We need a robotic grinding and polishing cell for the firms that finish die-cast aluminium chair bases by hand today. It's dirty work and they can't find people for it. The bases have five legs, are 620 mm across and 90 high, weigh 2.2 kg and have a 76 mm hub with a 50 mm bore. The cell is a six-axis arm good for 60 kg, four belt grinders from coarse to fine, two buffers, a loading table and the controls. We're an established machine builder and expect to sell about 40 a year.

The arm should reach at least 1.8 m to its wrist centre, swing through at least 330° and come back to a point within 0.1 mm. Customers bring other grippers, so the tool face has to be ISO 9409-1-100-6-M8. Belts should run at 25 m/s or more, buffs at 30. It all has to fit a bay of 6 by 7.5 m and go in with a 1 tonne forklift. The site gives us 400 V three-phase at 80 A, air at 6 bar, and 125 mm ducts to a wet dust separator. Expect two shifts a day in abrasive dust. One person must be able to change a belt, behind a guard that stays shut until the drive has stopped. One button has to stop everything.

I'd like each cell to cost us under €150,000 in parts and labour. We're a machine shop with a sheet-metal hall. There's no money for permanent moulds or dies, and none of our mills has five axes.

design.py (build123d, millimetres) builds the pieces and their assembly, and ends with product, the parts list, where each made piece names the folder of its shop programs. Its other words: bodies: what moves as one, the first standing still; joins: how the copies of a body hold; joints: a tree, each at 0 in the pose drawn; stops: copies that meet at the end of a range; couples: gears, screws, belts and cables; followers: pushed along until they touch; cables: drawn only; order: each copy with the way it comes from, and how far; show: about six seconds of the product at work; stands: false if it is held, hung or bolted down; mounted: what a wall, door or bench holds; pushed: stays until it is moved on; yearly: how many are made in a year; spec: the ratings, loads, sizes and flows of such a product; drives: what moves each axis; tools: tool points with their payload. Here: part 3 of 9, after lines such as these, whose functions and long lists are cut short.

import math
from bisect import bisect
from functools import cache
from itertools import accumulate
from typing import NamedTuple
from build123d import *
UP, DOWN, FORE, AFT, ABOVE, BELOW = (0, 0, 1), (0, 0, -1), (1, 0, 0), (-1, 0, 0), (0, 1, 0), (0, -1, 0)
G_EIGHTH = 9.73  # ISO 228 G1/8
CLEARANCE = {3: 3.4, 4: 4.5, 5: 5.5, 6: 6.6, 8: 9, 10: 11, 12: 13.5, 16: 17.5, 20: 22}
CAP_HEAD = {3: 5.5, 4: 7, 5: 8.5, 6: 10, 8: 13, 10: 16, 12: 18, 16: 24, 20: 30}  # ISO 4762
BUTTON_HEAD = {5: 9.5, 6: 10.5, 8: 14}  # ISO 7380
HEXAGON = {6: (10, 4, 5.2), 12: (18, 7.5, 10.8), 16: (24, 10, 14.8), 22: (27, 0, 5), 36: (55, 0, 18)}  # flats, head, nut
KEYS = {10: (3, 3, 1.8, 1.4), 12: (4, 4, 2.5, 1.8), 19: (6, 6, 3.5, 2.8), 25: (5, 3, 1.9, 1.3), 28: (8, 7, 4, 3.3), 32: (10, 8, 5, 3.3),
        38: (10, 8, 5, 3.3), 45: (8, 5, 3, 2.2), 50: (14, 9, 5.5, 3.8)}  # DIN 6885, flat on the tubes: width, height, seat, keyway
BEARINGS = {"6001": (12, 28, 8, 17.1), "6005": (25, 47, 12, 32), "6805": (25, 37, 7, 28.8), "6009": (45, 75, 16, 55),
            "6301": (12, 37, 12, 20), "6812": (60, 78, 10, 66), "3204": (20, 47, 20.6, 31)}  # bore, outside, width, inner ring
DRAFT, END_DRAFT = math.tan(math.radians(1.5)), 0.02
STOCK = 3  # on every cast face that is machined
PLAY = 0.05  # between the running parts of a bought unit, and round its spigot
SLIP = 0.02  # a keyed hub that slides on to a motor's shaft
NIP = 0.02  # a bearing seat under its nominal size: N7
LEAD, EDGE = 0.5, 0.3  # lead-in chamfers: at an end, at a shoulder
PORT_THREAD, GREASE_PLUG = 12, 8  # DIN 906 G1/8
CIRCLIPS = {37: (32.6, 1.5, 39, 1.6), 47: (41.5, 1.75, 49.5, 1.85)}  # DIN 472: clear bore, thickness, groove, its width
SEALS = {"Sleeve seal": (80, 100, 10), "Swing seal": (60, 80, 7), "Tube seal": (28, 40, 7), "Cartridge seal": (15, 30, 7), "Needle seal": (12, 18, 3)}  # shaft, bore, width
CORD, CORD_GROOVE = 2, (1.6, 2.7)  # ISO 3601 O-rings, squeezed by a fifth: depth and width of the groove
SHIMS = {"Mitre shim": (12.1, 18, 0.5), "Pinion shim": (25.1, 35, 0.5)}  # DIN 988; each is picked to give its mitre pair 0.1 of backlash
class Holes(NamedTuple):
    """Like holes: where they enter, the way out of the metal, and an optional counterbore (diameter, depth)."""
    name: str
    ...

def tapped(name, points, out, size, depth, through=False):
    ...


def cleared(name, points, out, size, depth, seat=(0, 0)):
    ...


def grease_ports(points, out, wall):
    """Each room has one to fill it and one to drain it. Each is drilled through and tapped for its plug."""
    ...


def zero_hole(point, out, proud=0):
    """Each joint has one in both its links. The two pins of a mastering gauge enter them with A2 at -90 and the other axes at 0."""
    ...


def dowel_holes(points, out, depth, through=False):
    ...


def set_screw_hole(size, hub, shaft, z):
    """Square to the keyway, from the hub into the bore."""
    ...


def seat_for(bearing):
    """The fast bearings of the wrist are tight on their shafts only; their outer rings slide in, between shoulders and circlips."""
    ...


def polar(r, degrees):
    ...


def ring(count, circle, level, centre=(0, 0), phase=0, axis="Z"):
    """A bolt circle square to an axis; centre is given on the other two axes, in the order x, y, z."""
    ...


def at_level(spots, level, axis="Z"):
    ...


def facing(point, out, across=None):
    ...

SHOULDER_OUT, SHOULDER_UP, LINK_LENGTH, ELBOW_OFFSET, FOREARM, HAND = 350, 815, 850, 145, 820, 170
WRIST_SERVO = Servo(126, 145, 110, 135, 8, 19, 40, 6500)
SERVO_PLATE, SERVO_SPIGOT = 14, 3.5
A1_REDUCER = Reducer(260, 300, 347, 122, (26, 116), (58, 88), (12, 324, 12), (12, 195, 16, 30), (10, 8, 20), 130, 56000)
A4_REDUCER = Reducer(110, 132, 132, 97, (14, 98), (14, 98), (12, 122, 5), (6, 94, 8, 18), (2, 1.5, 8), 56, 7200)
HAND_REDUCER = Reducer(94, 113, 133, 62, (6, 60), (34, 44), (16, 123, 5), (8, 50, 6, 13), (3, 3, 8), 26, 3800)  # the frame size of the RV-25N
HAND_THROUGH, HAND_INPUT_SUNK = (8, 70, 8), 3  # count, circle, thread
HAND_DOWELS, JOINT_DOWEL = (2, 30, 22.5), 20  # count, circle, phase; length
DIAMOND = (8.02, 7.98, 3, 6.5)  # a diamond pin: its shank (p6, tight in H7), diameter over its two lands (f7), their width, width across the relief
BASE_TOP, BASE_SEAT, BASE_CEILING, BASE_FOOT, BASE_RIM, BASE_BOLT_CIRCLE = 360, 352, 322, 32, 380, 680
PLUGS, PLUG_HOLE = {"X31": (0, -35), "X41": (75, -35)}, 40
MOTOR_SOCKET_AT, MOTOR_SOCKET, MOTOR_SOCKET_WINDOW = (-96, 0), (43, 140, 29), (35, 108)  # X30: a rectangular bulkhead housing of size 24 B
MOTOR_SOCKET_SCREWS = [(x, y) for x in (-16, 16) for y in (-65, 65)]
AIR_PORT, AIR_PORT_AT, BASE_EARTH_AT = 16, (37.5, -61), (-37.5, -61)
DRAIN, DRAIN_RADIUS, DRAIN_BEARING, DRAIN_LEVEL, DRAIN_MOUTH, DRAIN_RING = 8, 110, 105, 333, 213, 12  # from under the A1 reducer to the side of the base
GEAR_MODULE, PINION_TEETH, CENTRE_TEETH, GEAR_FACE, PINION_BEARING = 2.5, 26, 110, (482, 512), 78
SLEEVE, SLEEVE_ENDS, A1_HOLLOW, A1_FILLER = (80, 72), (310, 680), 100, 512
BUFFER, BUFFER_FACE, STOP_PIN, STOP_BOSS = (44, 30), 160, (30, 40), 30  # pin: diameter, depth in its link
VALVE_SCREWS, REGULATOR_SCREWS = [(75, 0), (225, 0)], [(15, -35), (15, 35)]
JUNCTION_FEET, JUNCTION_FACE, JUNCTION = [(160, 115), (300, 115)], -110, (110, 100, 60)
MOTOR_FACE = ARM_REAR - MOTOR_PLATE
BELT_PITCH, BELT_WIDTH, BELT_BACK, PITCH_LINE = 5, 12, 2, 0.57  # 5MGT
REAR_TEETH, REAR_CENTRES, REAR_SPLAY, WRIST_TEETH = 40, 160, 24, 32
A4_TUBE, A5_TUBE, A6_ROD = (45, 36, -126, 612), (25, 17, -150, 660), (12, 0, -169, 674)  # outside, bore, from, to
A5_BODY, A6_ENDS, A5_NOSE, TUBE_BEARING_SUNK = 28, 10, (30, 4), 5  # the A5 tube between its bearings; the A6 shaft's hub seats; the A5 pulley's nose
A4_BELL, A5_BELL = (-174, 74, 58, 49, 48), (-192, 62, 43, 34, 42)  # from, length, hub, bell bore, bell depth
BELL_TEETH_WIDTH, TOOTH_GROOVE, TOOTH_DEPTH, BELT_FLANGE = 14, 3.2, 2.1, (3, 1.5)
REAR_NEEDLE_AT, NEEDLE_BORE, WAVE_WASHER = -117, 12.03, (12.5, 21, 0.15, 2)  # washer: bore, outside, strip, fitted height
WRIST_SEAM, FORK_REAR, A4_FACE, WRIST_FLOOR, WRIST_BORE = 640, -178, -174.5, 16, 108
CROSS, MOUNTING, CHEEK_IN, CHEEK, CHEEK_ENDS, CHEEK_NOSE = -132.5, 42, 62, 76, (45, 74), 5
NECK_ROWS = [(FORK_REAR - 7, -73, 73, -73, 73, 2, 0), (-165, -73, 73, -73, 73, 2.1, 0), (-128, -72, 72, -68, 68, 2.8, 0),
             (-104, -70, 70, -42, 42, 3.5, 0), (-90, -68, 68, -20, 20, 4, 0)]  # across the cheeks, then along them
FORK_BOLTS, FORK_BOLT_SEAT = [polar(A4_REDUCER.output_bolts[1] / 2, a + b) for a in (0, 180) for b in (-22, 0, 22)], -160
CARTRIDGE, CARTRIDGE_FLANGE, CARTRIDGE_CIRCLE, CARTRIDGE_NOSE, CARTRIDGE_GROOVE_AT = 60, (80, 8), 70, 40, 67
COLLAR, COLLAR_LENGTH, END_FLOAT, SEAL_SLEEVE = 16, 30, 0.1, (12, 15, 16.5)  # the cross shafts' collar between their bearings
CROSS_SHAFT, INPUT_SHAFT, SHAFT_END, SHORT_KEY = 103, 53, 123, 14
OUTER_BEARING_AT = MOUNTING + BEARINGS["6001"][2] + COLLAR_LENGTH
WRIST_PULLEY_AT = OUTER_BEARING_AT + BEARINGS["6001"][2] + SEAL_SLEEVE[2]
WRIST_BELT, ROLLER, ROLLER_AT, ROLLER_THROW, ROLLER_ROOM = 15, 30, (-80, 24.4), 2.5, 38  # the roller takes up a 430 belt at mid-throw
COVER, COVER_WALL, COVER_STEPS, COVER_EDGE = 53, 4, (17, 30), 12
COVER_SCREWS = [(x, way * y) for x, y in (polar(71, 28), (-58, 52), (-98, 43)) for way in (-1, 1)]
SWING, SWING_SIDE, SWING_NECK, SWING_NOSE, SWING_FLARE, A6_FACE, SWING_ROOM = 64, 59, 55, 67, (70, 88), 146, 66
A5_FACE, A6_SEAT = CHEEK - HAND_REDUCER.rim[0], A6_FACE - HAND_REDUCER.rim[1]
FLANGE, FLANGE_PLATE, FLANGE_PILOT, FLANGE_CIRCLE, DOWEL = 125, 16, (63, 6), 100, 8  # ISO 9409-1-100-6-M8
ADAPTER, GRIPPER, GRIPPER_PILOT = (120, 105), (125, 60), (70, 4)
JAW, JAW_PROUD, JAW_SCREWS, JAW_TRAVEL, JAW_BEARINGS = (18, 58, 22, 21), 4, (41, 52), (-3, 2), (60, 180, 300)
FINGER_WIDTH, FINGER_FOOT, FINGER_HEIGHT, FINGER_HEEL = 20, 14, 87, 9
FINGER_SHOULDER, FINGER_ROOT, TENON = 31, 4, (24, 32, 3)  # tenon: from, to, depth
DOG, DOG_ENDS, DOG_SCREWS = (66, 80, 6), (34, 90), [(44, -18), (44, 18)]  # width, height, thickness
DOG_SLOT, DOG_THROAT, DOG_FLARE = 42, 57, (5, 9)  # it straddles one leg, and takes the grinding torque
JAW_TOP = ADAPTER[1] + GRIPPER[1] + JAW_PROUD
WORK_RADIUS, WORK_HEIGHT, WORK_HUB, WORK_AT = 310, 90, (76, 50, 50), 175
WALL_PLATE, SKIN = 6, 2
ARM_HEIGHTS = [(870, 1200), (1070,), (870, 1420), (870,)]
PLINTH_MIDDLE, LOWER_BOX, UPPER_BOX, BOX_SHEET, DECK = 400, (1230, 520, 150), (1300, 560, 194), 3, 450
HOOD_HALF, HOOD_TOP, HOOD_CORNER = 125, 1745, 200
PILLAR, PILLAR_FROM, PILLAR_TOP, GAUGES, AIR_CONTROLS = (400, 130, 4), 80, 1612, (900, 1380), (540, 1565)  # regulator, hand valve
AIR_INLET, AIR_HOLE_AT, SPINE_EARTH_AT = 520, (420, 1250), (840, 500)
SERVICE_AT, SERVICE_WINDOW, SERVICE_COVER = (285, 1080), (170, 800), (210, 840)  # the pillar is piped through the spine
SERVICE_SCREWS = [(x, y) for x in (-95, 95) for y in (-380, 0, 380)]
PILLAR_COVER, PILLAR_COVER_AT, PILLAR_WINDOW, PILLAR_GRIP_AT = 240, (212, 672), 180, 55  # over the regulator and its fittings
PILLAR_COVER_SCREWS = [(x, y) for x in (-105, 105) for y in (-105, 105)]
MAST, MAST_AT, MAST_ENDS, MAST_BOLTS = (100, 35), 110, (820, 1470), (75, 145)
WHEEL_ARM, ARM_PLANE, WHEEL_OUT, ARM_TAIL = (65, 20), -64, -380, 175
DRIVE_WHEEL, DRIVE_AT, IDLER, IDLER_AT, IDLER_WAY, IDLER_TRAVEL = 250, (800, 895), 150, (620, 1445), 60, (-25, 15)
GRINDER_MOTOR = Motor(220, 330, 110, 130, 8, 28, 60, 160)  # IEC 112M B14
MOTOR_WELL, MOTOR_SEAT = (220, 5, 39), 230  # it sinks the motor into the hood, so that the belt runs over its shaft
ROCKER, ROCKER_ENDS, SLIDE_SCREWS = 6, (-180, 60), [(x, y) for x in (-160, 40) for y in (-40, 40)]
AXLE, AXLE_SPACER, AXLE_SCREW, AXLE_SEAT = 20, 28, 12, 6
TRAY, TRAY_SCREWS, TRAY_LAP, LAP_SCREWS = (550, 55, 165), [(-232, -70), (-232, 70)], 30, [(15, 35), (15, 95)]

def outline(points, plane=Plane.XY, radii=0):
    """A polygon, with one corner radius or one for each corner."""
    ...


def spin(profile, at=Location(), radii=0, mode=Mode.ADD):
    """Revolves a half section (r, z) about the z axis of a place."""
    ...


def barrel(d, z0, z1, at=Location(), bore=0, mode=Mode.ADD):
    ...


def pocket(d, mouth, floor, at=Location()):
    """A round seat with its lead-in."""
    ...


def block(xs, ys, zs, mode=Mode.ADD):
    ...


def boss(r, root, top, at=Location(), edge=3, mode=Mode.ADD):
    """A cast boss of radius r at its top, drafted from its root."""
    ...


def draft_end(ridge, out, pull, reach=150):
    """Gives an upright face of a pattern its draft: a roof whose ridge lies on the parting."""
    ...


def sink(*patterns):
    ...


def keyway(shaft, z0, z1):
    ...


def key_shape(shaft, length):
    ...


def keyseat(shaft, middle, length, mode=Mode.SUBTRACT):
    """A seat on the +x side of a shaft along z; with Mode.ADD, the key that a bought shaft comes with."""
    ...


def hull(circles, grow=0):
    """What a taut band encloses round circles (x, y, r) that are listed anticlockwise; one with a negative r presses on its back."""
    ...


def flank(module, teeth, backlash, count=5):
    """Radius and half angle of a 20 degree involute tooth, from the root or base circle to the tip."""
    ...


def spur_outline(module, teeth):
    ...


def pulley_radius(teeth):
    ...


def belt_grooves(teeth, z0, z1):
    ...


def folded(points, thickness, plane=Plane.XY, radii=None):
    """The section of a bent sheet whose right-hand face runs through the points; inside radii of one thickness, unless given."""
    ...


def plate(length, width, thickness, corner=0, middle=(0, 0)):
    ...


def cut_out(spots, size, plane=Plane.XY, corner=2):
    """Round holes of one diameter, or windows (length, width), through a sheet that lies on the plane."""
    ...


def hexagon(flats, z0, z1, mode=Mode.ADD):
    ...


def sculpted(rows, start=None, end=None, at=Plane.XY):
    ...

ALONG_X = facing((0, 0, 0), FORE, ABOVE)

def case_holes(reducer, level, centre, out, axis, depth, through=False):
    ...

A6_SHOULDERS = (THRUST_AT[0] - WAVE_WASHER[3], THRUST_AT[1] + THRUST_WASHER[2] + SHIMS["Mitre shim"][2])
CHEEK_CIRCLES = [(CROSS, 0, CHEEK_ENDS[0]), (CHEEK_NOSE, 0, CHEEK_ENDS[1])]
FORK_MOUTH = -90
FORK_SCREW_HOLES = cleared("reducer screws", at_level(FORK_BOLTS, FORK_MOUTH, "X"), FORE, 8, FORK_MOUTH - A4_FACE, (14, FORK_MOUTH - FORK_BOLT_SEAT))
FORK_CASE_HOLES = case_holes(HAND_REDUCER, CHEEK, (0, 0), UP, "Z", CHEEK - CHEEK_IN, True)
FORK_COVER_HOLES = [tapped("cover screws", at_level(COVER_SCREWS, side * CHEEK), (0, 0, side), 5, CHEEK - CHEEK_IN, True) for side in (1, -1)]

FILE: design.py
FORK_CARTRIDGE_HOLES = [tapped("cartridge screws", ring(4, CARTRIDGE_CIRCLE, side * CHEEK, (x, 0), 45), (0, 0, side), 4, depth, x == 0)
                        for x, side, depth in ((CROSS, 1, 10), (CROSS, -1, 10), (0, -1, CHEEK - CHEEK_IN))]
ROLLER_SCREW_AT = (ROLLER_AT[0] - ROLLER_THROW, ROLLER_AT[1])
FORK_ROLLER_HOLES = [tapped("roller screw", [(ROLLER_SCREW_AT[0], side * ROLLER_SCREW_AT[1], side * CHEEK)], (0, 0, side), 6, CHEEK - CHEEK_IN, True) for side in (1, -1)]
FORK_PORTS = grease_ports([(FORK_MOUTH, 0, z) for z in (-25, 25)], FORE, FORK_MOUTH - CROSS - CARTRIDGE / 2 + 2)
FORK_ZEROS = [zero_hole((FORK_REAR + 10, 74, 0), ABOVE, 1), zero_hole((0, CHEEK_ENDS[1], (CHEEK + CHEEK_IN) / 2), ABOVE)]


@cache
def fork_skin():
    with BuildPart() as neck:
        add(sculpted(NECK_ROWS, end=(5, "flat"), at=Plane.XZ))
        draft_end((FORK_MOUTH - 0.3, 0, 0), FORE, ABOVE)
    with BuildPart() as skin:
        extrude(hull(CHEEK_CIRCLES), CHEEK + 10, both=True)
        for side in (1, -1):
            draft_end((0, 0, side * (CHEEK + STOCK + 1)), (0, 0, side), ABOVE)
        gap = [(-80, CHEEK_IN + 80 * DRAFT), (0, CHEEK_IN), (80, CHEEK_IN + 80 * DRAFT)]
        extrude(outline(gap + [(y, -z) for y, z in gap[::-1]], Plane.YZ.offset(CROSS + 14)), 250, mode=Mode.SUBTRACT)
        add(neck.part)
        draft_end((FORK_REAR - STOCK - 2, 0, 0), AFT, ABOVE)
    return skin.part


@cache
def fork_room(prints=0):
    """The cross of bores round the mitre gears; with prints it is the core."""
    with BuildPart() as room:
        barrel(CARTRIDGE - 2 * STOCK, -CHEEK - 6 - prints, CHEEK + 6 + prints, Pos(CROSS, 0))
        barrel(CARTRIDGE - 4 * STOCK, FORK_REAR - 6 - prints, CROSS, ALONG_X)
    return room.part


def make_fork():
    with BuildPart() as fork:
        add(fork_skin())
        add(fork_room(), mode=Mode.SUBTRACT)
        block((FORK_REAR, 100), (-100, 100), (-CHEEK, CHEEK), Mode.INTERSECT)
        pocket(A4_REDUCER.output, FORK_REAR, A4_FACE, ALONG_X)
        barrel(CARTRIDGE + 2, A4_FACE, CROSS - 12, ALONG_X, mode=Mode.SUBTRACT)
        for side in (1, -1):
            pocket(CARTRIDGE, side * CHEEK, 0, Pos(CROSS, 0))
        pocket(HAND_REDUCER.body, CHEEK, CHEEK_IN - 1)
        pocket(CARTRIDGE, -CHEEK, 1 - CHEEK_IN)
        sink(FORK_SCREW_HOLES, FORK_CASE_HOLES, *FORK_COVER_HOLES, *FORK_CARTRIDGE_HOLES, *FORK_ROLLER_HOLES, FORK_PORTS, *FORK_ZEROS)
    return fork.part


CARTRIDGE_TOP, SMALL_SEAT, SMALL_WIDTH, CARTRIDGE_LAND = CHEEK + CARTRIDGE_FLANGE[1], seat_for("6001"), BEARINGS["6001"][2], 24
CARTRIDGE_SEAL_AT = OUTER_BEARING_AT + SMALL_WIDTH + 1
CARTRIDGE_END, CARTRIDGE_ROOT = CARTRIDGE_SEAL_AT + SEALS["Cartridge seal"][2], CARTRIDGE - 2 * CORD_GROOVE[0]
CARTRIDGE_SEATS = [(MOUNTING, MOUNTING + SMALL_WIDTH), (OUTER_BEARING_AT - END_FLOAT, CARTRIDGE_SEAL_AT)]
CARTRIDGE_HOLES = cleared("screws", ring(4, CARTRIDGE_CIRCLE, CARTRIDGE_TOP, phase=45), UP, 4, CARTRIDGE_FLANGE[1])


def cartridge_profile(stock=0):
    """Two bearing seats back to back, and a seal's seat beyond the outer one. The outside is hard and ground: on A5 a lip seal runs on it."""
    r, flange, nose, seat, seal, land = (CARTRIDGE - SLIP) / 2, CARTRIDGE_FLANGE[0] / 2, CARTRIDGE_NOSE / 2, SMALL_SEAT / 2, SEALS["Cartridge seal"][1] / 2, CARTRIDGE_LAND / 2
    (mouth, inner), (outer, step) = CARTRIDGE_SEATS
    return [(seat + LEAD, mouth), (r - 1, mouth), (r + stock, mouth + 2 * (1 + stock)), (r + stock, CHEEK), (flange, CHEEK), (flange, CARTRIDGE_TOP - LEAD), (flange - LEAD, CARTRIDGE_TOP),
            (nose, CARTRIDGE_TOP), (nose, CARTRIDGE_END - LEAD), (nose - LEAD, CARTRIDGE_END), (seal + LEAD, CARTRIDGE_END), (seal, CARTRIDGE_END - LEAD), (seal, step),
            (seat + EDGE, step), (seat - stock, step - EDGE - stock), (seat - stock, outer), (land, outer), (land, inner), (seat - stock, inner), (seat - stock, mouth + LEAD + stock)]


@cache
def make_cartridge():
    with BuildPart() as cartridge:
        spin(cartridge_profile())
        barrel(CARTRIDGE, CARTRIDGE_GROOVE_AT, CARTRIDGE_GROOVE_AT + CORD_GROOVE[1], bore=CARTRIDGE_ROOT, mode=Mode.SUBTRACT)
        sink(CARTRIDGE_HOLES)
    return cartridge.part


COVER_HOLES = cleared("screws", at_level(COVER_SCREWS, COVER), UP, 5, COVER, (9.5, COVER - 20))
COVER_ROOMS = [(CROSS, CARTRIDGE_FLANGE[0] + 2, COVER_STEPS[0]), (0, HAND_REDUCER.flange + 1, COVER_STEPS[0]), (0, HAND_REDUCER.body + 3, COVER_STEPS[1])]  # x, diameter, depth
BELT_ROOM = 30


@cache
def make_cheek_cover():
    with BuildPart() as cover:
        extrude(hull(CHEEK_CIRCLES), COVER, dir=UP)
        fillet(cover.edges().group_by(Axis.Z)[-1], COVER_EDGE)
        for x, d, depth in COVER_ROOMS:
            barrel(d, 0, depth, Pos(x, 0), mode=Mode.SUBTRACT)
        with BuildSketch(), Locations((CROSS / 2, 0)):
            SlotCenterToCenter(-CROSS, 2 * BELT_ROOM)
        extrude(amount=COVER - COVER_WALL, mode=Mode.SUBTRACT)
        barrel(ROLLER_ROOM, 0, COVER - COVER_WALL, Pos(*ROLLER_AT), mode=Mode.SUBTRACT)
        sink(COVER_HOLES)
    return cover.part


SWING_OUTPUT_HOLES = tapped("A5 screws", ring(*HAND_THROUGH[:2], A5_FACE, phase=22.5), UP, HAND_THROUGH[2], 17)
SWING_DOWEL_HOLES = dowel_holes(ring(*HAND_DOWELS[:2], A5_FACE, phase=HAND_DOWELS[2]), UP, JOINT_DOWEL / 2 + 0.5)
SWING_PORTS = [grease_ports([(*polar(SWING, bearing), 0)], (*polar(1, bearing), 0), SWING - SWING_ROOM / 2 + 1) for bearing in (135, 225)]
SWING_ZEROS = [zero_hole((0, SWING, 34), ABOVE), zero_hole((52, -SWING_NECK, 0), BELOW)]
SWING_CASE_HOLES = case_holes(HAND_REDUCER, A6_SEAT, (0, 0), FORE, "X", 12)
SWING_CEILING, SWING_SHOULDER, SWING_BEARING_AT = 20, 33.5, SEALS["Swing seal"][2] - SWING_SIDE
A6_BEARING_AT, A6_REGISTER = MOUNTING, A6_FACE - HAND_REDUCER.length - 1
A6_CIRCLIP_AT, A6_GROOVE = A6_BEARING_AT + BEARINGS["6301"][2], CIRCLIPS[37][2:]  # the circlip takes the mitre pair's thrust


@cache
def swing_skin():
    with BuildPart() as skin:
        barrel(2 * SWING, -SWING_SIDE - 10, SWING_SIDE + 10)
        for side in (1, -1):
            draft_end((0, 0, side * (SWING_SIDE + STOCK + 1.5)), (0, 0, side), ABOVE)
        spin([(0, 10), (SWING_NECK, 10), *zip((SWING_NECK, SWING_NOSE), SWING_FLARE), (SWING_NOSE, A6_SEAT + 10), (0, A6_SEAT + 10)], ALONG_X, (0, 0, 20, 10, 0, 0))
        draft_end((A6_SEAT + STOCK + 1.5, 0, 0), FORE, ABOVE)
    return skin.part


@cache
def swing_room(prints=0):
    """The room round the A6 mitre pair and the mouth for its reducer; with prints it is the core."""
    with BuildPart() as room:
        spin([(0, -SWING_SIDE - 8 - prints), (SWING_ROOM / 2, -SWING_SIDE - 6 - prints), (SWING_ROOM / 2, 8), (22, SWING_CEILING - 1), (0, SWING_CEILING)], radii=(0, 0, 4, 4, 0))
        mouth = HAND_REDUCER.body / 2 - STOCK
        spin([(0, 10), (14, 10), (14, A6_REGISTER + STOCK - 1), (mouth, A6_REGISTER + STOCK), (mouth, A6_SEAT + 6 + prints), (0, A6_SEAT + 8 + prints)], ALONG_X)
    return room.part


def make_swing_housing():
    with BuildPart() as housing:
        add(swing_skin())
        add(swing_room(), mode=Mode.SUBTRACT)
        split(bisect_by=Plane.YZ.offset(A6_SEAT), keep=Keep.BOTTOM)
        for side in (1, -1):
            barrel(2 * SWING + 4, side * SWING_SIDE, side * (SWING_SIDE + 10), mode=Mode.SUBTRACT)
        barrel(HAND_REDUCER.body + 2, A5_FACE + 5, SWING_SIDE, mode=Mode.SUBTRACT)
        pocket(HAND_REDUCER.output, A5_FACE + 5, A5_FACE)
        pocket(SEALS["Swing seal"][1], -SWING_SIDE, SWING_BEARING_AT)
        pocket(seat_for("6812"), SWING_BEARING_AT, SWING_BEARING_AT + BEARINGS["6812"][2])
        pocket(HAND_REDUCER.body, A6_SEAT, A6_REGISTER, ALONG_X)
        barrel(seat_for("6301"), A6_BEARING_AT, A6_SEAT, ALONG_X, mode=Mode.SUBTRACT)
        barrel(SWING_SHOULDER, 25, A6_SEAT, ALONG_X, mode=Mode.SUBTRACT)
        barrel(A6_GROOVE[0], A6_CIRCLIP_AT, A6_CIRCLIP_AT + A6_GROOVE[1], ALONG_X, mode=Mode.SUBTRACT)
        sink(SWING_OUTPUT_HOLES, SWING_DOWEL_HOLES, SWING_CASE_HOLES, *SWING_PORTS, *SWING_ZEROS)
    return housing.part


FLANGE_BACK, FLANGE_BORE = A6_FACE - HAND, 16
FLANGE_LIP = FLANGE_BACK - HAND_REDUCER.case[0] + 1  # it centres the flange, and shields the reducer's seal from dust
FLANGE_PROFILE = [(FLANGE_BORE / 2, FLANGE_BACK), (HAND_REDUCER.output / 2, FLANGE_BACK), (HAND_REDUCER.output / 2, FLANGE_LIP + LEAD), (HAND_REDUCER.output / 2 + LEAD, FLANGE_LIP),
                  (HAND_REDUCER.body / 2 - 1, FLANGE_LIP), (HAND_REDUCER.body / 2, FLANGE_LIP + 1), (HAND_REDUCER.body / 2, -FLANGE_PLATE),
                  (FLANGE / 2 - 1, -FLANGE_PLATE), (FLANGE / 2, 1 - FLANGE_PLATE), (FLANGE / 2, -1), (FLANGE / 2 - 1, 0),
                  (FLANGE_PILOT[0] / 2 + LEAD, 0), (FLANGE_PILOT[0] / 2, -LEAD), (FLANGE_PILOT[0] / 2, -FLANGE_PILOT[1]), (FLANGE_BORE / 2, -FLANGE_PILOT[1])]
FLANGE_BOLTS = cleared("reducer screws", ring(*HAND_REDUCER.output_bolts[:2], -FLANGE_PILOT[1]), UP, 6, -FLANGE_BACK - FLANGE_PILOT[1], (11, 9))
FLANGE_THREADS = tapped("tool screws", ring(6, FLANGE_CIRCLE, 0, phase=30), UP, 8, FLANGE_PLATE)

FLANGE_DOWEL = Holes("dowel", ring(1, FLANGE_CIRCLE, 0), UP, DOWEL, 9, "reamed", False)
FLANGE_BACK_DOWELS = dowel_holes(ring(*HAND_DOWELS[:2], FLANGE_BACK, phase=-HAND_DOWELS[2]), DOWN, JOINT_DOWEL / 2 + 0.5)
FLANGE_ZERO = zero_hole((-FLANGE / 2, 0, -FLANGE_PLATE / 2), AFT)


def make_tool_flange():
    with BuildPart() as flange:
        spin(FLANGE_PROFILE)
        sink(FLANGE_BOLTS, FLANGE_THREADS, FLANGE_DOWEL, FLANGE_BACK_DOWELS, FLANGE_ZERO)
    return flange.part


ADAPTER_PROFILE = [(25, -5), (FLANGE_PILOT[0] / 2 - LEAD, -5), (FLANGE_PILOT[0] / 2 - 0.02, LEAD - 5), (FLANGE_PILOT[0] / 2 - 0.02, 0), (ADAPTER[0] / 2 - 1, 0), (ADAPTER[0] / 2, 1),
                   (ADAPTER[0] / 2, ADAPTER[1] - 1), (ADAPTER[0] / 2 - 1, ADAPTER[1]), (GRIPPER_PILOT[0] / 2 + LEAD, ADAPTER[1]), (GRIPPER_PILOT[0] / 2, ADAPTER[1] - LEAD),
                   (GRIPPER_PILOT[0] / 2, 14), (25, 14)]
ADAPTER_BOLTS = cleared("flange screws", ring(6, FLANGE_CIRCLE, ADAPTER[1], phase=30), UP, 8, ADAPTER[1], (14, ADAPTER[1] - 16))
ADAPTER_THREADS = tapped("gripper screws", ring(3, FLANGE_CIRCLE, ADAPTER[1]), UP, 8, 18)
ADAPTER_DOWEL = Holes("dowel", ring(1, FLANGE_CIRCLE, 0), DOWN, DOWEL, 9, "reamed", False)


def make_adapter():
    with BuildPart() as adapter:
        spin(ADAPTER_PROFILE)
        sink(ADAPTER_BOLTS, ADAPTER_THREADS, ADAPTER_DOWEL)
    return adapter.part


FINGER_HOLES = cleared("jaw screws", [(x, 0, FINGER_FOOT) for x in JAW_SCREWS], UP, 6, FINGER_FOOT)
FINGER_SEAT = WORK_AT + WORK_HEIGHT - WORK_HUB[2] - JAW_TOP


def finger_side(y=0):
    corners = [(FINGER_HEEL, -TENON[2]), (JAW[1], -TENON[2]), (JAW[1], FINGER_FOOT), (FINGER_SHOULDER, FINGER_FOOT), (FINGER_SHOULDER, FINGER_HEIGHT), (FINGER_HEEL, FINGER_HEIGHT)]
    return outline(corners, Plane.XZ.offset(-y), (0, 0, 0, FINGER_ROOT, 0, 0))


@cache
def make_finger():  # its tip has the radius of the hub's bore, and the hub sits on its shoulder
    with BuildPart() as finger:
        extrude(finger_side(), FINGER_WIDTH / 2, both=True)
        barrel(2 * JAW[1], FINGER_SEAT, FINGER_HEIGHT, bore=WORK_HUB[1], mode=Mode.SUBTRACT)
        for ends in ((0, TENON[0]), (TENON[1], JAW[1])):
            block(ends, (-FINGER_WIDTH, FINGER_WIDTH), (-TENON[2], 0), Mode.SUBTRACT)
        sink(FINGER_HOLES)
    return finger.part


def make_drive_dog():
    (width, height, thickness), (heel, back), half, (flare, lead) = DOG, DOG_ENDS, DOG_SLOT / 2, DOG_FLARE
    side = [(half, DOG_THROAT), (half, height - lead), (half + flare, height)]
    with BuildPart() as dog:
        extrude(folded([(heel, 0), (back, 0), (back, height)], thickness, Plane.XZ), width / 2, both=True)
        extrude(outline(side + [(-y, z) for y, z in side[::-1]], Plane.YZ.offset(back), (3, 0, 0, 0, 0, 3)), -thickness, mode=Mode.SUBTRACT)
        cut_out(DOG_SCREWS, CLEARANCE[8])
    return dog.part


# ======================================================================================================================
# Bought parts, to their catalogue sizes
# ======================================================================================================================


@cache
def make_cap_screw(size, length):
    with BuildPart() as screw:
        spin([(0, -length), (size * 0.4, -length), (size / 2, size * 0.1 - length), (size / 2, 0), (CAP_HEAD[size] / 2, 0), (CAP_HEAD[size] / 2, size * 0.9),
              (CAP_HEAD[size] / 2 - size * 0.1, size), (0, size)])
        hexagon(size * 0.78, size * 0.45, size, Mode.SUBTRACT)
    return screw.part


@cache
def make_button_screw(size, length):
    r, high = BUTTON_HEAD[size] / 2, size * 0.55
    with BuildPart() as screw:
        spin([(0, -length), (size * 0.4, -length), (size / 2, size * 0.1 - length), (size / 2, 0), (r, 0), (r, 0.5), (r * 0.85, high * 0.55), (r / 2, high), (0, high)])
        hexagon(size - 2, high * 0.4, high, Mode.SUBTRACT)
    return screw.part


@cache
def make_bolt(size, length):
    with BuildPart() as bolt:
        hexagon(HEXAGON[size][0], 0, HEXAGON[size][1])
        spin([(0, -length), (size / 2 - 0.6, -length), (size / 2, 0.6 - length), (size / 2, 0), (0, 0)])
    return bolt.part


@cache
def make_nut(size):
    with BuildPart() as nut:
        hexagon(HEXAGON[size][0], 0, HEXAGON[size][2])
        barrel(size, 0, HEXAGON[size][2], mode=Mode.SUBTRACT)
    return nut.part


@cache
def make_key(shaft, length):
    with BuildPart() as key:
        extrude(key_shape(shaft, length), KEYS[shaft][1], dir=FORE)
    return key.part


@cache
def make_ring(bore, outside, width):
    with BuildPart() as part:
        barrel(outside, 0, width, bore=bore)
    return part.part


@cache
def make_inner_ring(number):
    bore, _, width, race = BEARINGS[number]
    with BuildPart() as inner:
        barrel(race, 0, width, bore=bore)
        barrel(race + 2, width / 4, width * 3 / 4, bore=bore)
    return inner.part


@cache
def make_outer_ring(number):
    bore, outside, width, race = BEARINGS[number]
    with BuildPart() as outer:
        barrel(outside, 0, width, bore=race + 2 * PLAY)
        barrel(race + 2 + 2 * PLAY, width / 4 - PLAY, width * 3 / 4 + PLAY, mode=Mode.SUBTRACT)
        for z in (0, width - EDGE):  # the seals lie below the rings' faces
            barrel(outside - race + bore, z, z + EDGE, mode=Mode.SUBTRACT)
    return outer.part


@cache
def make_lip_seal(shaft, bore, width):
    """Its back lies on z = 0, and its lip looks along +z, toward the grease."""
    r, rim = shaft / 2 - PLAY, bore / 2 + PLAY
    wall = min(1.5, (rim - r) / 3.5)
    with BuildPart() as seal:
        spin([(r + wall / 2, 0), (rim, 0), (rim, width), (rim - wall, width), (rim - wall, wall), (r + 1.5 * wall, wall), (r + 1.5 * wall, 0.85 * width),
              (r + wall / 2, 0.85 * width), (r, 0.7 * width), (r, 0.55 * width), (r + wall / 2, 0.35 * width)])
    return seal.part


@cache
def make_o_ring(bore):
    with BuildPart() as o_ring:
        Torus((bore + CORD) / 2, CORD / 2)
    return o_ring.part


def make_wave_washer():
    """Three waves, drawn 0.2 into the faces on which they press."""
    bore, outside, strip, height = WAVE_WASHER
    swing = (height - strip) / 2 + 0.2
    rims = [Edge.make_spline([(*polar(d / 2, 10 * k), (height - strip) / 2 + swing * math.cos(math.radians(30 * k))) for k in range(36)], periodic=True) for d in (bore, outside)]
    with BuildPart() as washer:
        add(Solid.extrude(Face.make_surface_from_curves(*rims), (0, 0, strip)))
    return washer.part


@cache
def make_dowel(length, d=DOWEL):
    with BuildPart() as dowel:
        spin([(0, 0), (3.2, 0), (d / 2, 0.8), (d / 2, length - 0.8), (3.2, length), (0, length)])
    return dowel.part


@cache
def make_diamond_pin(length):
    """Its round half is pressed in; the other bears along x only, and so takes up the scatter of the holes' distance."""
    shank, lands, land, waist = DIAMOND
    flank = [(lands / 2, land / 2), (0, waist / 2), (-lands / 2, land / 2)]
    with BuildPart() as pin:
        add(make_dowel(length, shank))
        barrel(2 * DOWEL, length / 2, length, bore=lands, mode=Mode.SUBTRACT)
        for side in (1, -1):
            relief = [(x, side * y) for x, y in (*flank, (-lands / 2, DOWEL), (lands / 2, DOWEL))]
            extrude(outline(relief, Plane.XY.offset(length / 2)), length / 2, mode=Mode.SUBTRACT)
    return pin.part


@cache
def make_grease_plug():
    with BuildPart() as plug:
        barrel(G_EIGHTH, -GREASE_PLUG, 0)
        hexagon(5, -4, 0, Mode.SUBTRACT)
    return plug.part


@cache
def make_circlip(seat):
    bore, thickness, groove, _ = CIRCLIPS[seat]
    with BuildPart() as circlip:
        barrel(groove, 0, thickness, bore=bore)
        block((0, groove), (-6, 6), (0, thickness), Mode.SUBTRACT)
    return circlip.part


def servo_bays(servo):
    """Along a servo from its flange: front bearing, stator, rear bearing, brake and resolver."""
    return [(servo.length * a, servo.length * b) for a, b in ((0.02, 0.1), (0.14, 0.58), (0.61, 0.69), (0.71, 0.84), (0.87, 0.95))]


@cache
def make_servo_case(servo):
    half, (front, stator, rear, _, resolver) = servo.flange / 2, servo_bays(servo)
    notch = half - servo.circle / math.sqrt(8) + CAP_HEAD[servo.screw] / 2 + 4.5
    with BuildPart() as case:
        plate(servo.flange, servo.flange, servo.length, servo.flange / 12)
        with BuildSketch(Plane.XY.offset(SERVO_PLATE)), GridLocations(servo.flange, servo.flange, 2, 2):
            RectangleRounded(2 * notch, 2 * notch, notch / 2)
        extrude(amount=servo.length, mode=Mode.SUBTRACT)
        barrel(servo.spigot - PLAY, -SERVO_SPIGOT, 0)
        for y in (-half / 3, half / 3):  # power and resolver sockets
            barrel(24, servo.length, servo.length + 16, Pos(half / 2, y))
        boss(half / 3, servo.length, servo.length + 12)  # the resolver's cap
        barrel(half / 3.5, 0, 3, facing((half / 3, -half, servo.length / 3), ABOVE), bore=half / 5, mode=Mode.SUBTRACT)  # the seat of a blanking plug
        seat, room, throat = servo.shaft + 2, half * 0.86, servo.shaft / 2 + 4
        spin([(0, -SERVO_SPIGOT), (throat, -SERVO_SPIGOT), (throat, front[0]), (seat, front[0]), (seat, front[1] + 2), (room, front[1] + 2), (room, stator[1] + 2),
              (seat, stator[1] + 2), (seat, rear[1]), (room * 0.8, rear[1]), (room * 0.8, resolver[1] + 2), (0, resolver[1] + 2)], mode=Mode.SUBTRACT)
        sink(cleared("screws", ring(4, servo.circle, SERVO_PLATE, phase=45), UP, servo.screw, SERVO_PLATE))
    return case.part


@cache
def make_servo_rotor(servo):
    front, stator, rear, _, resolver = servo_bays(servo)
    shaft, journal, magnets = servo.shaft / 2, servo.shaft / 2 + 3, servo.flange * 0.24
    with BuildPart() as rotor:
        spin([(0, -servo.reach), (shaft - 1, -servo.reach), (shaft, 1 - servo.reach), (shaft, 0), (journal, 0), (journal, front[1] + PLAY), (journal + 3, front[1] + PLAY),
              (journal + 3, stator[0]), (magnets, stator[0]), (magnets, stator[1]), (journal + 3, stator[1]), (journal + 3, rear[0] - PLAY), (journal, rear[0] - PLAY),
              (journal, resolver[1]), (0, resolver[1])])
        keyseat(servo.shaft, -servo.reach * 0.6, servo.reach * 0.6, Mode.ADD)
    return rotor.part


@cache
def make_servo_part(servo, part):
    """The rings that the case holds round the rotor; each stands on z = 0."""
    bay, bore, outside = {"bearing": (0, servo.shaft + 6 + 2 * PLAY, 2 * servo.shaft + 4), "stator": (1, servo.flange * 0.48 + 1.6, servo.flange * 0.86),
                          "brake": (3, servo.shaft + 6.6, servo.flange * 0.86 * 0.8), "resolver": (4, servo.shaft + 7, servo.flange * 0.86 * 0.8)}[part]
    start, end = servo_bays(servo)[bay]
    return make_ring(bore, outside, end - start)


def servo_places(servo, places, part):
    return [at * Pos(0, 0, servo_bays(servo)[bay][0]) for at in places for bay in {"bearing": (0, 2), "stator": (1,), "brake": (3,), "resolver": (4,)}[part]]


def reducer_races(unit):
    """Where the two main bearings begin; the lip seal lies in front of the first."""
    return unit.case[0] + unit.race[2] / 2 + 1, unit.case[1] - 4 - unit.race[2]


def reducer_case_holes(unit, side):
    count, circle, size = unit.case_bolts
    return cleared("case screws", ring(count, circle, unit.rim[side > 0], phase=180 / count), (0, 0, side), size, unit.rim[1] - unit.rim[0])


def reducer_output_holes(unit):
    count, circle, size, depth = unit.output_bolts
    return tapped("output", at_level(FORK_BOLTS, 0) if unit is A4_REDUCER else ring(count, circle, 0), DOWN, size, depth)


HAND_THROUGH_BOLTS = cleared("through bolts", ring(*HAND_THROUGH[:2], HAND_REDUCER.length, phase=22.5), UP, HAND_THROUGH[2], HAND_REDUCER.length, (14, 12))
TUBE_SEAL_AT = TUBE_BEARING_SUNK + BEARINGS["6005"][2] + 2 + SEALS["Tube seal"][2]
HAND_DOWEL_HOLES = dowel_holes(ring(*HAND_DOWELS[:2], 0, phase=HAND_DOWELS[2]), DOWN, JOINT_DOWEL / 2 + 0.5)


@cache
def make_reducer_case(unit):
    (sunk, raised, width), (first, second), r = unit.race, reducer_races(unit), unit.output / 2
    with BuildPart() as case:
        barrel(unit.body - PLAY, *unit.case)
        barrel(unit.flange - PLAY, *unit.rim)
        spin([(0, 0), (r + raised, 0), (r + raised, first + width), (r - sunk + 0.5, first + width), (r - sunk + 0.5, second), (r + raised, second),
              (r + raised, unit.case[1]), (0, unit.case[1])], mode=Mode.SUBTRACT)
        sink(reducer_case_holes(unit, 1))
    return case.part


def input_collar(unit):
    return unit.length * 0.55, unit.length * 0.7


@cache
def make_reducer_output(unit):
    """The carrier with its cycloid discs."""
    (sunk, _, width), (first, second), r, collar = unit.race, reducer_races(unit), unit.output / 2, input_collar(unit)
    with BuildPart() as output:
        spin([(0, 0), (r - LEAD, 0), (r - PLAY / 2, LEAD), (r - PLAY / 2, first - PLAY), (r - sunk, first - PLAY), (r - sunk, second + width + PLAY), (r, second + width + PLAY), (r, unit.length), (0, unit.length)])
        barrel(unit.bore + 2 * PLAY, unit.length * 0.3, unit.length, mode=Mode.SUBTRACT)
        barrel(unit.bore + 7, collar[0] - PLAY, collar[1] + PLAY, mode=Mode.SUBTRACT)
        if unit is A1_REDUCER:
            barrel(A1_HOLLOW, 0, unit.length, mode=Mode.SUBTRACT)
            low, high, outward = SEALS["Sleeve seal"][2] + DRAIN / 2, first + width + DRAIN, (*polar(1, DRAIN_BEARING), 0)
            barrel(DRAIN, 0, high + DRAIN, Pos(*polar(DRAIN_RADIUS, DRAIN_BEARING)), mode=Mode.SUBTRACT)  # the grease way, from the discs and from over the sleeve's seal
            for z, ends in ((low, (0, DRAIN_RADIUS)), (high, (DRAIN_RADIUS, r))):
                barrel(DRAIN - 1, *ends, facing((0, 0, z), outward), mode=Mode.SUBTRACT)
        if unit is A4_REDUCER:
            pocket(seat_for("6005"), 0, TUBE_BEARING_SUNK + BEARINGS["6005"][2])
            barrel(CIRCLIPS[47][2], TUBE_BEARING_SUNK - CIRCLIPS[47][3], TUBE_BEARING_SUNK, mode=Mode.SUBTRACT)
            barrel(SEALS["Tube seal"][1], 0, TUBE_SEAL_AT, mode=Mode.SUBTRACT)
            barrel(A4_TUBE[1] - 2, 0, unit.length, mode=Mode.SUBTRACT)
        if unit is HAND_REDUCER:
            sink(HAND_THROUGH_BOLTS, HAND_DOWEL_HOLES)
        sink(reducer_output_holes(unit))
    return output.part


@cache
def make_reducer_bearing(unit):
    return make_ring(unit.output - 2 * unit.race[0] + 2 * PLAY, unit.output + 2 * unit.race[1], unit.race[2])


@cache
def make_reducer_seal(unit):
    return make_ring(unit.output + 2 * PLAY, unit.output + 2 * unit.race[1], unit.race[2] / 2 - 1)


def reducer_places(unit, places, part):
    """The wrist's units have a second seal, behind the second bearing."""
    seals = [unit.case[0], *[reducer_races(unit)[1] + unit.race[2] + 0.5] * (unit in (A4_REDUCER, HAND_REDUCER))]
    return [at * Pos(0, 0, z) for at in places for z in (reducer_races(unit) if part == "bearing" else seals)]


def input_stem(unit, end):
    barrel(unit.bore, unit.length * 0.3 + 1, end)
    barrel(unit.bore + 6, *input_collar(unit))


def make_centre_gear():
    """The A1 reducer's hollow input."""
    low, high = (z - BASE_SEAT for z in GEAR_FACE)
    with BuildPart() as gear:
        extrude(Pos(0, 0, low) * spur_outline(GEAR_MODULE, CENTRE_TEETH), high - low, dir=UP)
        input_stem(A1_REDUCER, low)
        barrel(A1_HOLLOW, 0, high, mode=Mode.SUBTRACT)
    return gear.part


def make_input_gear(unit, servo, motor_face):
    """The input of the A2 or A3 reducer, with a keyed socket for the motor's shaft."""
    tip = motor_face - servo.reach
    with BuildPart() as gear:
        input_stem(unit, tip)
        barrel(servo.shaft + 16, tip - 14, motor_face - 10)
        barrel(servo.shaft, tip - 1, motor_face, mode=Mode.SUBTRACT)
        keyway(servo.shaft, tip, motor_face)
    return gear.part


def make_a4_input():
    floor = FOREARM + A4_FACE - A4_TUBE[3] - 1
    with BuildPart() as hollow:
        input_stem(A4_REDUCER, A4_REDUCER.length)
        barrel(A4_TUBE[1], 0, floor, mode=Mode.SUBTRACT)
        barrel(A4_TUBE[0], floor, floor + 30, mode=Mode.SUBTRACT)
        barrel(A4_TUBE[0] + 1, floor + 30, A4_REDUCER.length, mode=Mode.SUBTRACT)
        keyway(A4_TUBE[0], floor, A4_REDUCER.length)
    return hollow.part


@cache
def make_hand_input():
    with BuildPart() as hollow:
        input_stem(HAND_REDUCER, HAND_REDUCER.length - HAND_INPUT_SUNK)
        barrel(A6_ROD[0], 0, HAND_REDUCER.length, mode=Mode.SUBTRACT)
        keyway(A6_ROD[0], 0, HAND_REDUCER.length)
    return hollow.part


@cache
def make_mitre_gear(size, bore, hub, back, nip=NIP):
    """A stock mitre gear above its apex at the origin, with a tooth and the keyway toward +x."""
    module, teeth, face = size
    r, root2 = module * teeth / 2, math.sqrt(2)
    toe = 1 - face / (r * root2)
    on_cone = lambda height, k=1: (k * (r + height / root2), k * (r - height / root2))
    side = [(at * math.cos(math.radians(half)) - r * root2, at * math.sin(math.radians(half))) for at, half in flank(module, teeth * root2, 0.2, 4)]
    side = [(-1.6 * module, side[0][1]), *side]
    corners = [(on_cone(height)[0], way * across, on_cone(height)[1]) for way in (1, -1) for height, across in side[::way]]
    bore_r, land = (bore - nip) / 2, max(bore / 2 + 3, SHIMS["Mitre shim"][1] / 2)
    tooth = Solid.make_loft([Wire.make_polygon([Vector(p) * k for p in corners]) for k in (toe + 0.01, 0.99)], ruled=True)
    root, heel, nose = -1.25 * module, on_cone(-2.6 * module), on_cone(-2 * module, toe)
    with BuildPart() as gear:
        spin([(bore_r, nose[1]), nose, on_cone(root, toe), on_cone(root), heel, (hub / 2, heel[1]), (hub / 2, back - 1), (land, back - 1), (land, back), (bore_r, back)])
        add([Rot(0, 0, 360 * k / teeth) * tooth for k in range(teeth)])
        keyway(bore, 0, back)
    return gear.part


@cache
def make_timing_pulley(flanged):
    """A stock 5MGT pulley of the wrist. One of each pair guides the belt; the belt slides on to the other."""
    width = WRIST_BELT + 3
    with BuildPart() as pulley:
        barrel(2 * pulley_radius(WRIST_TEETH), 0, width)
        belt_grooves(WRIST_TEETH, 0, width)
        for z in (0, width - 1) * flanged:
            barrel(2 * (pulley_radius(WRIST_TEETH) + BELT_FLANGE[0]), z, z + 1)
        barrel(A6_ROD[0] - NIP, 0, width, mode=Mode.SUBTRACT)
        keyway(A6_ROD[0], 0, width)
    return pulley.part


SERVO_HUBS = [bell[0] - MOTOR_FACE - 4 for bell in (A4_BELL, A5_BELL)]
SERVO_SET_HOLES = [set_screw_hole(5, 2 * WRIST_SERVO.shaft, WRIST_SERVO.shaft, 6 - hub) for hub in SERVO_HUBS]


def make_servo_pulley(which):
    """Its flange keeps the belt from behind, the bell pulley's from the front."""
    hub, width, (lip, thick) = SERVO_HUBS[which], BELL_TEETH_WIDTH + 2, BELT_FLANGE
    with BuildPart() as pulley:
        barrel(2 * pulley_radius(REAR_TEETH), 0, width)
        belt_grooves(REAR_TEETH, 0, width)
        barrel(2 * (pulley_radius(REAR_TEETH) + lip), -thick, 0)
        barrel(2 * WRIST_SERVO.shaft, -hub, 0)
        barrel(WRIST_SERVO.shaft + SLIP, -hub, width, mode=Mode.SUBTRACT)
        keyway(WRIST_SERVO.shaft, -hub, width)
        sink(SERVO_SET_HOLES[which])
    return pulley.part


@cache
def make_set_screw(size, length):
    with BuildPart() as screw:
        spin([(0, -length), (size * 0.35, -length), (size / 2, size * 0.15 - length), (size / 2, 0), (0, 0)])
        hexagon(size / 2, -size * 0.6, 0, Mode.SUBTRACT)
    return screw.part


def make_belt(wheels, width, thickness):
    with BuildPart() as belt:
        extrude(hull(wheels, thickness), width / 2, both=True)
        extrude(hull(wheels), width / 2, both=True, mode=Mode.SUBTRACT)
    return belt.part


@cache
def make_rear_belt():  # drawn without its teeth
    return make_belt([(x, 0, pulley_radius(REAR_TEETH)) for x in (0, REAR_CENTRES)], BELT_WIDTH, BELT_BACK)


@cache
def make_wrist_belt():  # drawn without its teeth
    return make_belt([*((x, 0, pulley_radius(WRIST_TEETH)) for x in (CROSS, 0)), (*ROLLER_AT, -ROLLER / 2 - BELT_BACK)], WRIST_BELT, BELT_BACK)


ROLLER_ENDS, ROLLER_JOURNAL = (WRIST_PULLEY_AT - CHEEK, SHAFT_END - CHEEK - 0.5), 20
ROLLER_BOLT = cleared("screw", [(-ROLLER_THROW, 0, ROLLER_ENDS[1])], UP, 6, ROLLER_ENDS[1], (11, 12))


@cache
def make_roller_stud():
    """A spanner swings it round its screw, which then clamps it."""
    with BuildPart() as stud:
        hexagon(22, 0, ROLLER_ENDS[0] - 2)
        barrel(ROLLER_JOURNAL, 0, ROLLER_ENDS[1])
        barrel(ROLLER_JOURNAL + 3, ROLLER_ENDS[0] + 6, ROLLER_ENDS[1] - 6)
        sink(ROLLER_BOLT)
    return stud.part


@cache
def make_tension_roller():
    with BuildPart() as roller:
        barrel(ROLLER, *ROLLER_ENDS, bore=ROLLER_JOURNAL + 2 * PLAY)
        barrel(ROLLER_JOURNAL + 3 + 2 * PLAY, ROLLER_ENDS[0] + 6 - PLAY, ROLLER_ENDS[1] - 6 + PLAY, mode=Mode.SUBTRACT)
    return roller.part


COUPLING, BELLOWS = (32, MOTOR_FACE + 12, A6_SHOULDERS[0]), (MOTOR_FACE + 28, MOTOR_FACE + 42)  # the bellows take up the motor's offset and the arm's growth


def make_coupling():
    (outside, rear, front), (start, end) = COUPLING, BELLOWS
    with BuildPart() as coupling:
        barrel(outside, rear, front, bore=A6_ENDS - NIP)
        barrel(WRIST_SERVO.shaft + SLIP, rear, start, mode=Mode.SUBTRACT)
        barrel(outside - 6, start, end, mode=Mode.SUBTRACT)
        for z in range(start + 1, end - 1, 3):
            barrel(outside, z, z + 1.5, bore=outside - 4, mode=Mode.SUBTRACT)
        keyway(WRIST_SERVO.shaft, rear, start)
        keyway(A6_ENDS, end, front)
    return coupling.part


@cache
def make_stop_buffer():  # its bore is 3% under the pin
    bore = STOP_PIN[0] - 1
    with BuildPart() as buffer:
        spin([(bore / 2, 0), (BUFFER[0] / 2, 0), (BUFFER[0] / 2, BUFFER[1]), (bore / 2, BUFFER[1])], radii=(0, 0, 3, 0))
    return buffer.part


@cache
def make_grommet(hole, wall, bore):
    with BuildPart() as grommet:
        spin([(bore / 2, -2), (hole / 2 + 3, -2), (hole / 2 + 3, 0), (hole / 2, 0), (hole / 2, wall), (hole / 2 + 1, wall), (hole / 2 - 1, wall + 2), (bore / 2, wall + 2)])
    return grommet.part


def make_inspection_plug():
    with BuildPart() as plug:
        spin([(0, -12), (10, -12), (10, 0), (19, 0), (19, 4), (17, 6), (0, 6)])
        hexagon(10, 0, 6, Mode.SUBTRACT)
    return plug.part


CONDUIT, CLAMP_EYE = 24, (0, -28, 20)


@cache
def make_conduit_clamp():
    with BuildPart() as clamp:
        plate(30, 40, 6, 4, (0, -6))
        barrel(CONDUIT + 11, -15, 15, Pos(CLAMP_EYE) * ALONG_X)
        barrel(CONDUIT + 1, -15, 15, Pos(CLAMP_EYE) * ALONG_X, mode=Mode.SUBTRACT)
        cut_out([(0, 0)], CLEARANCE[8])
    return clamp.part


@cache
def make_valve_island():
    (rear, _), (front, _) = VALVE_SCREWS
    with BuildPart() as island:
        plate(front - rear + 20, 90, 6, 4, ((front + rear) / 2, 0))
        block((rear + 10, front - 10), (-45, 45), (0, 28))
        for k in range(5):
            block((rear + 14 + 25 * k, rear + 36 + 25 * k), (-52, 52), (28, 68))
            barrel(13, 68, 80, Pos(rear + 25 + 25 * k, -25))
        cut_out(VALVE_SCREWS, CLEARANCE[5])
    return island.part


@cache
def make_air_regulator():
    x = REGULATOR_SCREWS[0][0]
    with BuildPart() as regulator:
        plate(50, 90, 6, 4, (x, 0))
        block((x - 25, x + 25), (-25, 25), (0, 55))
        spin([(0, 55), (19, 55), (19, 70), (16, 72), (16, 100), (0, 100)], Pos(x, 0))
        barrel(42, 25, 42, facing((x + 6, 0, 32), AFT))
        cut_out(REGULATOR_SCREWS, CLEARANCE[5])
    return regulator.part


JUNCTION_SPAN = JUNCTION_FEET[1][0] - JUNCTION_FEET[0][0]


def make_junction_box():
    with BuildPart() as box:
        plate(JUNCTION_SPAN + 24, 40, 6, 6)
        plate(*JUNCTION, 8)
        cut_out([(-JUNCTION_SPAN / 2, 0), (JUNCTION_SPAN / 2, 0)], CLEARANCE[6])
    return box.part


@cache
def make_panel_socket():
    with BuildPart() as socket:
        spin([(0, -22), (PLUG_HOLE / 2, -22), (PLUG_HOLE / 2, 0), (28, 0), (28, 5), (23, 5), (23, 34), (19, 34), (19, 14), (0, 14)])
    return socket.part


def make_motor_socket():
    width, length, height = MOTOR_SOCKET
    with BuildPart() as socket:
        plate(width, length, 5, 4)
        plate(width, length - 20, height, 5)
        block(*((1 - side / 2, side / 2 - 1) for side in MOTOR_SOCKET_WINDOW), (-22, 0))
        block(*((-side / 2, side / 2) for side in MOTOR_SOCKET_WINDOW), (14, height), Mode.SUBTRACT)
        cut_out(MOTOR_SOCKET_SCREWS, CLEARANCE[4])
    return socket.part


@cache
def make_lock_nut(size):
    with BuildPart() as nut:
        hexagon(size + 8, 0, 6)
        barrel(size, 0, 6, mode=Mode.SUBTRACT)
    return nut.part


def make_air_port():
    with BuildPart() as port:
        hexagon(19, 0, 8)
        barrel(AIR_PORT, -22, 16)
        barrel(8, -22, 16, mode=Mode.SUBTRACT)
    return port.part


@cache
def make_earth_lug():
    with BuildPart() as lug:
        barrel(13, 0, 1)
        block((0, 26), (-3.5, 3.5), (0, 1))
        block((14, 26), (-3.5, 3.5), (0, 7))
        cut_out([(0, 0)], CLEARANCE[6])
    return lug.part


@cache
def make_spacer(size, length, stud):
    with BuildPart() as spacer:
        hexagon(CAP_HEAD[size], 0, length)
        barrel(size, -stud, 0)
        barrel(size, length - 8, length, mode=Mode.SUBTRACT)
    return spacer.part


GRIPPER_BOLTS = cleared("screws", ring(3, FLANGE_CIRCLE, GRIPPER[1]), UP, 8, GRIPPER[1], (14, 40))
JAW_THREADS = tapped("finger screws", [(x, 0, 0) for x in JAW_SCREWS], UP, 6, 12)
DOG_THREADS = tapped("dog screws", at_level(DOG_SCREWS, GRIPPER[1]), UP, 8, 14)


def jaw_section(play):
    neck, foot, depth = JAW[2] / 2 - 3 + play, JAW[2] / 2 + play, JAW[3] + play
    side = [(neck, 0), (neck, -11 + play), (foot, -11 + play), (foot, -depth)]
    return side + [(-y, z) for y, z in side[::-1]]


def make_gripper_body():
    with BuildPart() as gripper:
        spin([(0, -GRIPPER_PILOT[1]), (GRIPPER_PILOT[0] / 2, -GRIPPER_PILOT[1]), (GRIPPER_PILOT[0] / 2, 0), (GRIPPER[0] / 2, 0), (GRIPPER[0] / 2, GRIPPER[1] - 3),
              (GRIPPER[0] / 2 - 3, GRIPPER[1]), (0, GRIPPER[1])])
        for bearing in JAW_BEARINGS:
            slot = Pos(0, 0, GRIPPER[1] + JAW_PROUD) * Rot(0, 0, bearing) * outline(jaw_section(PLAY), Plane.YZ.offset(JAW[0] + JAW_TRAVEL[0]))
            extrude(slot, JAW[1] - JAW[0] + JAW_TRAVEL[1] - JAW_TRAVEL[0], mode=Mode.SUBTRACT)
        sink(GRIPPER_BOLTS, DOG_THREADS)
    return gripper.part


@cache
def make_gripper_jaw():
    with BuildPart() as jaw:
        extrude(outline(jaw_section(0), Plane.YZ.offset(JAW[0])), JAW[1] - JAW[0])
        block((TENON[0] - SLIP, TENON[1] + SLIP), (-JAW[2], JAW[2]), (-TENON[2] - 0.5, 0), Mode.SUBTRACT)
        sink(JAW_THREADS)
    return jaw.part


@cache
def make_chair_base():
    hub, bore, height = WORK_HUB
    with BuildPart() as leg:
        with BuildSketch(Plane.XZ):
            with BuildLine():
                top = ThreePointArc((20, WORK_HEIGHT - 4), (170, 68), (WORK_RADIUS, 18))
                low = ThreePointArc((WORK_RADIUS - 28, 0), (165, 44), (20, 58))
                Polyline(top @ 1, (WORK_RADIUS, 0), low @ 0)
                Line(low @ 1, top @ 0)
            make_face()
        extrude(amount=25, both=True)
        extrude(hull([(0, 0, 23), (WORK_RADIUS - 16, 0, 15)]), WORK_HEIGHT, dir=UP, mode=Mode.INTERSECT)
    with BuildPart() as chair_base:
        with PolarLocations(0, 5):
            add(leg.part)
        barrel(hub, WORK_HEIGHT - height, WORK_HEIGHT)
        barrel(bore, 0, WORK_HEIGHT, mode=Mode.SUBTRACT)
    return chair_base.part


# ======================================================================================================================
# Belt grinders. Plates lie in a side view: x to the rear, y up, z toward the pillar.
# ======================================================================================================================

SIDE_VIEW = Rot(90, 0, 0)
SPINE_INSIDE = HOOD_HALF - WALL_PLATE
HOOD_WIDTH = SPINE_INSIDE + HOOD_HALF - SKIN
DECK_HOLES = tapped("tray screws", at_level(TRAY_SCREWS, WALL_PLATE), UP, 6, WALL_PLATE, True)
SLIDE_PLACE = Pos(*IDLER_AT) * Rot(0, 0, IDLER_WAY)

PILLAR_MIDDLE, MOTOR_DEPTH = -HOOD_HALF - PILLAR[1] / 2, SPINE_INSIDE - MOTOR_WELL[2]
MOTOR_SEAT_HOLES = cleared("motor screws", ring(4, GRINDER_MOTOR.circle, 0, phase=45), DOWN, GRINDER_MOTOR.screw, WALL_PLATE)
SPINE_SLIDE_HOLES = cleared("tracking screws", [tuple((SLIDE_PLACE * Pos(*spot, WALL_PLATE)).position) for spot in SLIDE_SCREWS], UP, 8, WALL_PLATE)
SPINE_COVER_HOLES = tapped("cover screws", [(SERVICE_AT[0] + x, SERVICE_AT[1] + y, WALL_PLATE) for x, y in SERVICE_SCREWS], UP, 6, WALL_PLATE, True)
SPINE_TRAY_HOLES = cleared("tray screws", [(x, DECK + z, WALL_PLATE) for x, z in LAP_SCREWS], UP, 6, WALL_PLATE)
SPINE_EARTH_HOLE = tapped("earth", [(*SPINE_EARTH_AT, WALL_PLATE)], UP, 6, WALL_PLATE, True)
MAST_HOLES = tapped("arm screws", [(x - MAST_AT, -MAST[1] / 2, z - MAST_ENDS[0]) for z in sorted({z for pair in ARM_HEIGHTS for z in pair}) for x in MAST_BOLTS], BELOW, 12, MAST[1], True)
PILLAR_HOLES = tapped("gauges", [(-PILLAR[0] / 2, 0, z - DECK) for z in GAUGES], AFT, G_EIGHTH, PILLAR[2], True)
PILLAR_WINDOW_AT = (PILLAR_COVER_AT[0] - PILLAR_FROM - PILLAR[0] / 2, PILLAR_COVER_AT[1] - DECK)
PILLAR_COVER_HOLES = tapped("cover screws", at_level([(PILLAR_WINDOW_AT[0] + x, PILLAR_WINDOW_AT[1] + z) for x, z in PILLAR_COVER_SCREWS], -PILLAR[1] / 2, "Y"), BELOW, 6, PILLAR[2], True)
WHEEL_ARM_BOLTS = cleared("mast screws", [(x, 0, 0) for x in MAST_BOLTS], DOWN, 12, WHEEL_ARM[1])
WHEEL_ARM_AXLE = tapped("axle", [(WHEEL_OUT, 0, 0)], DOWN, AXLE_SCREW, WHEEL_ARM[1], True)
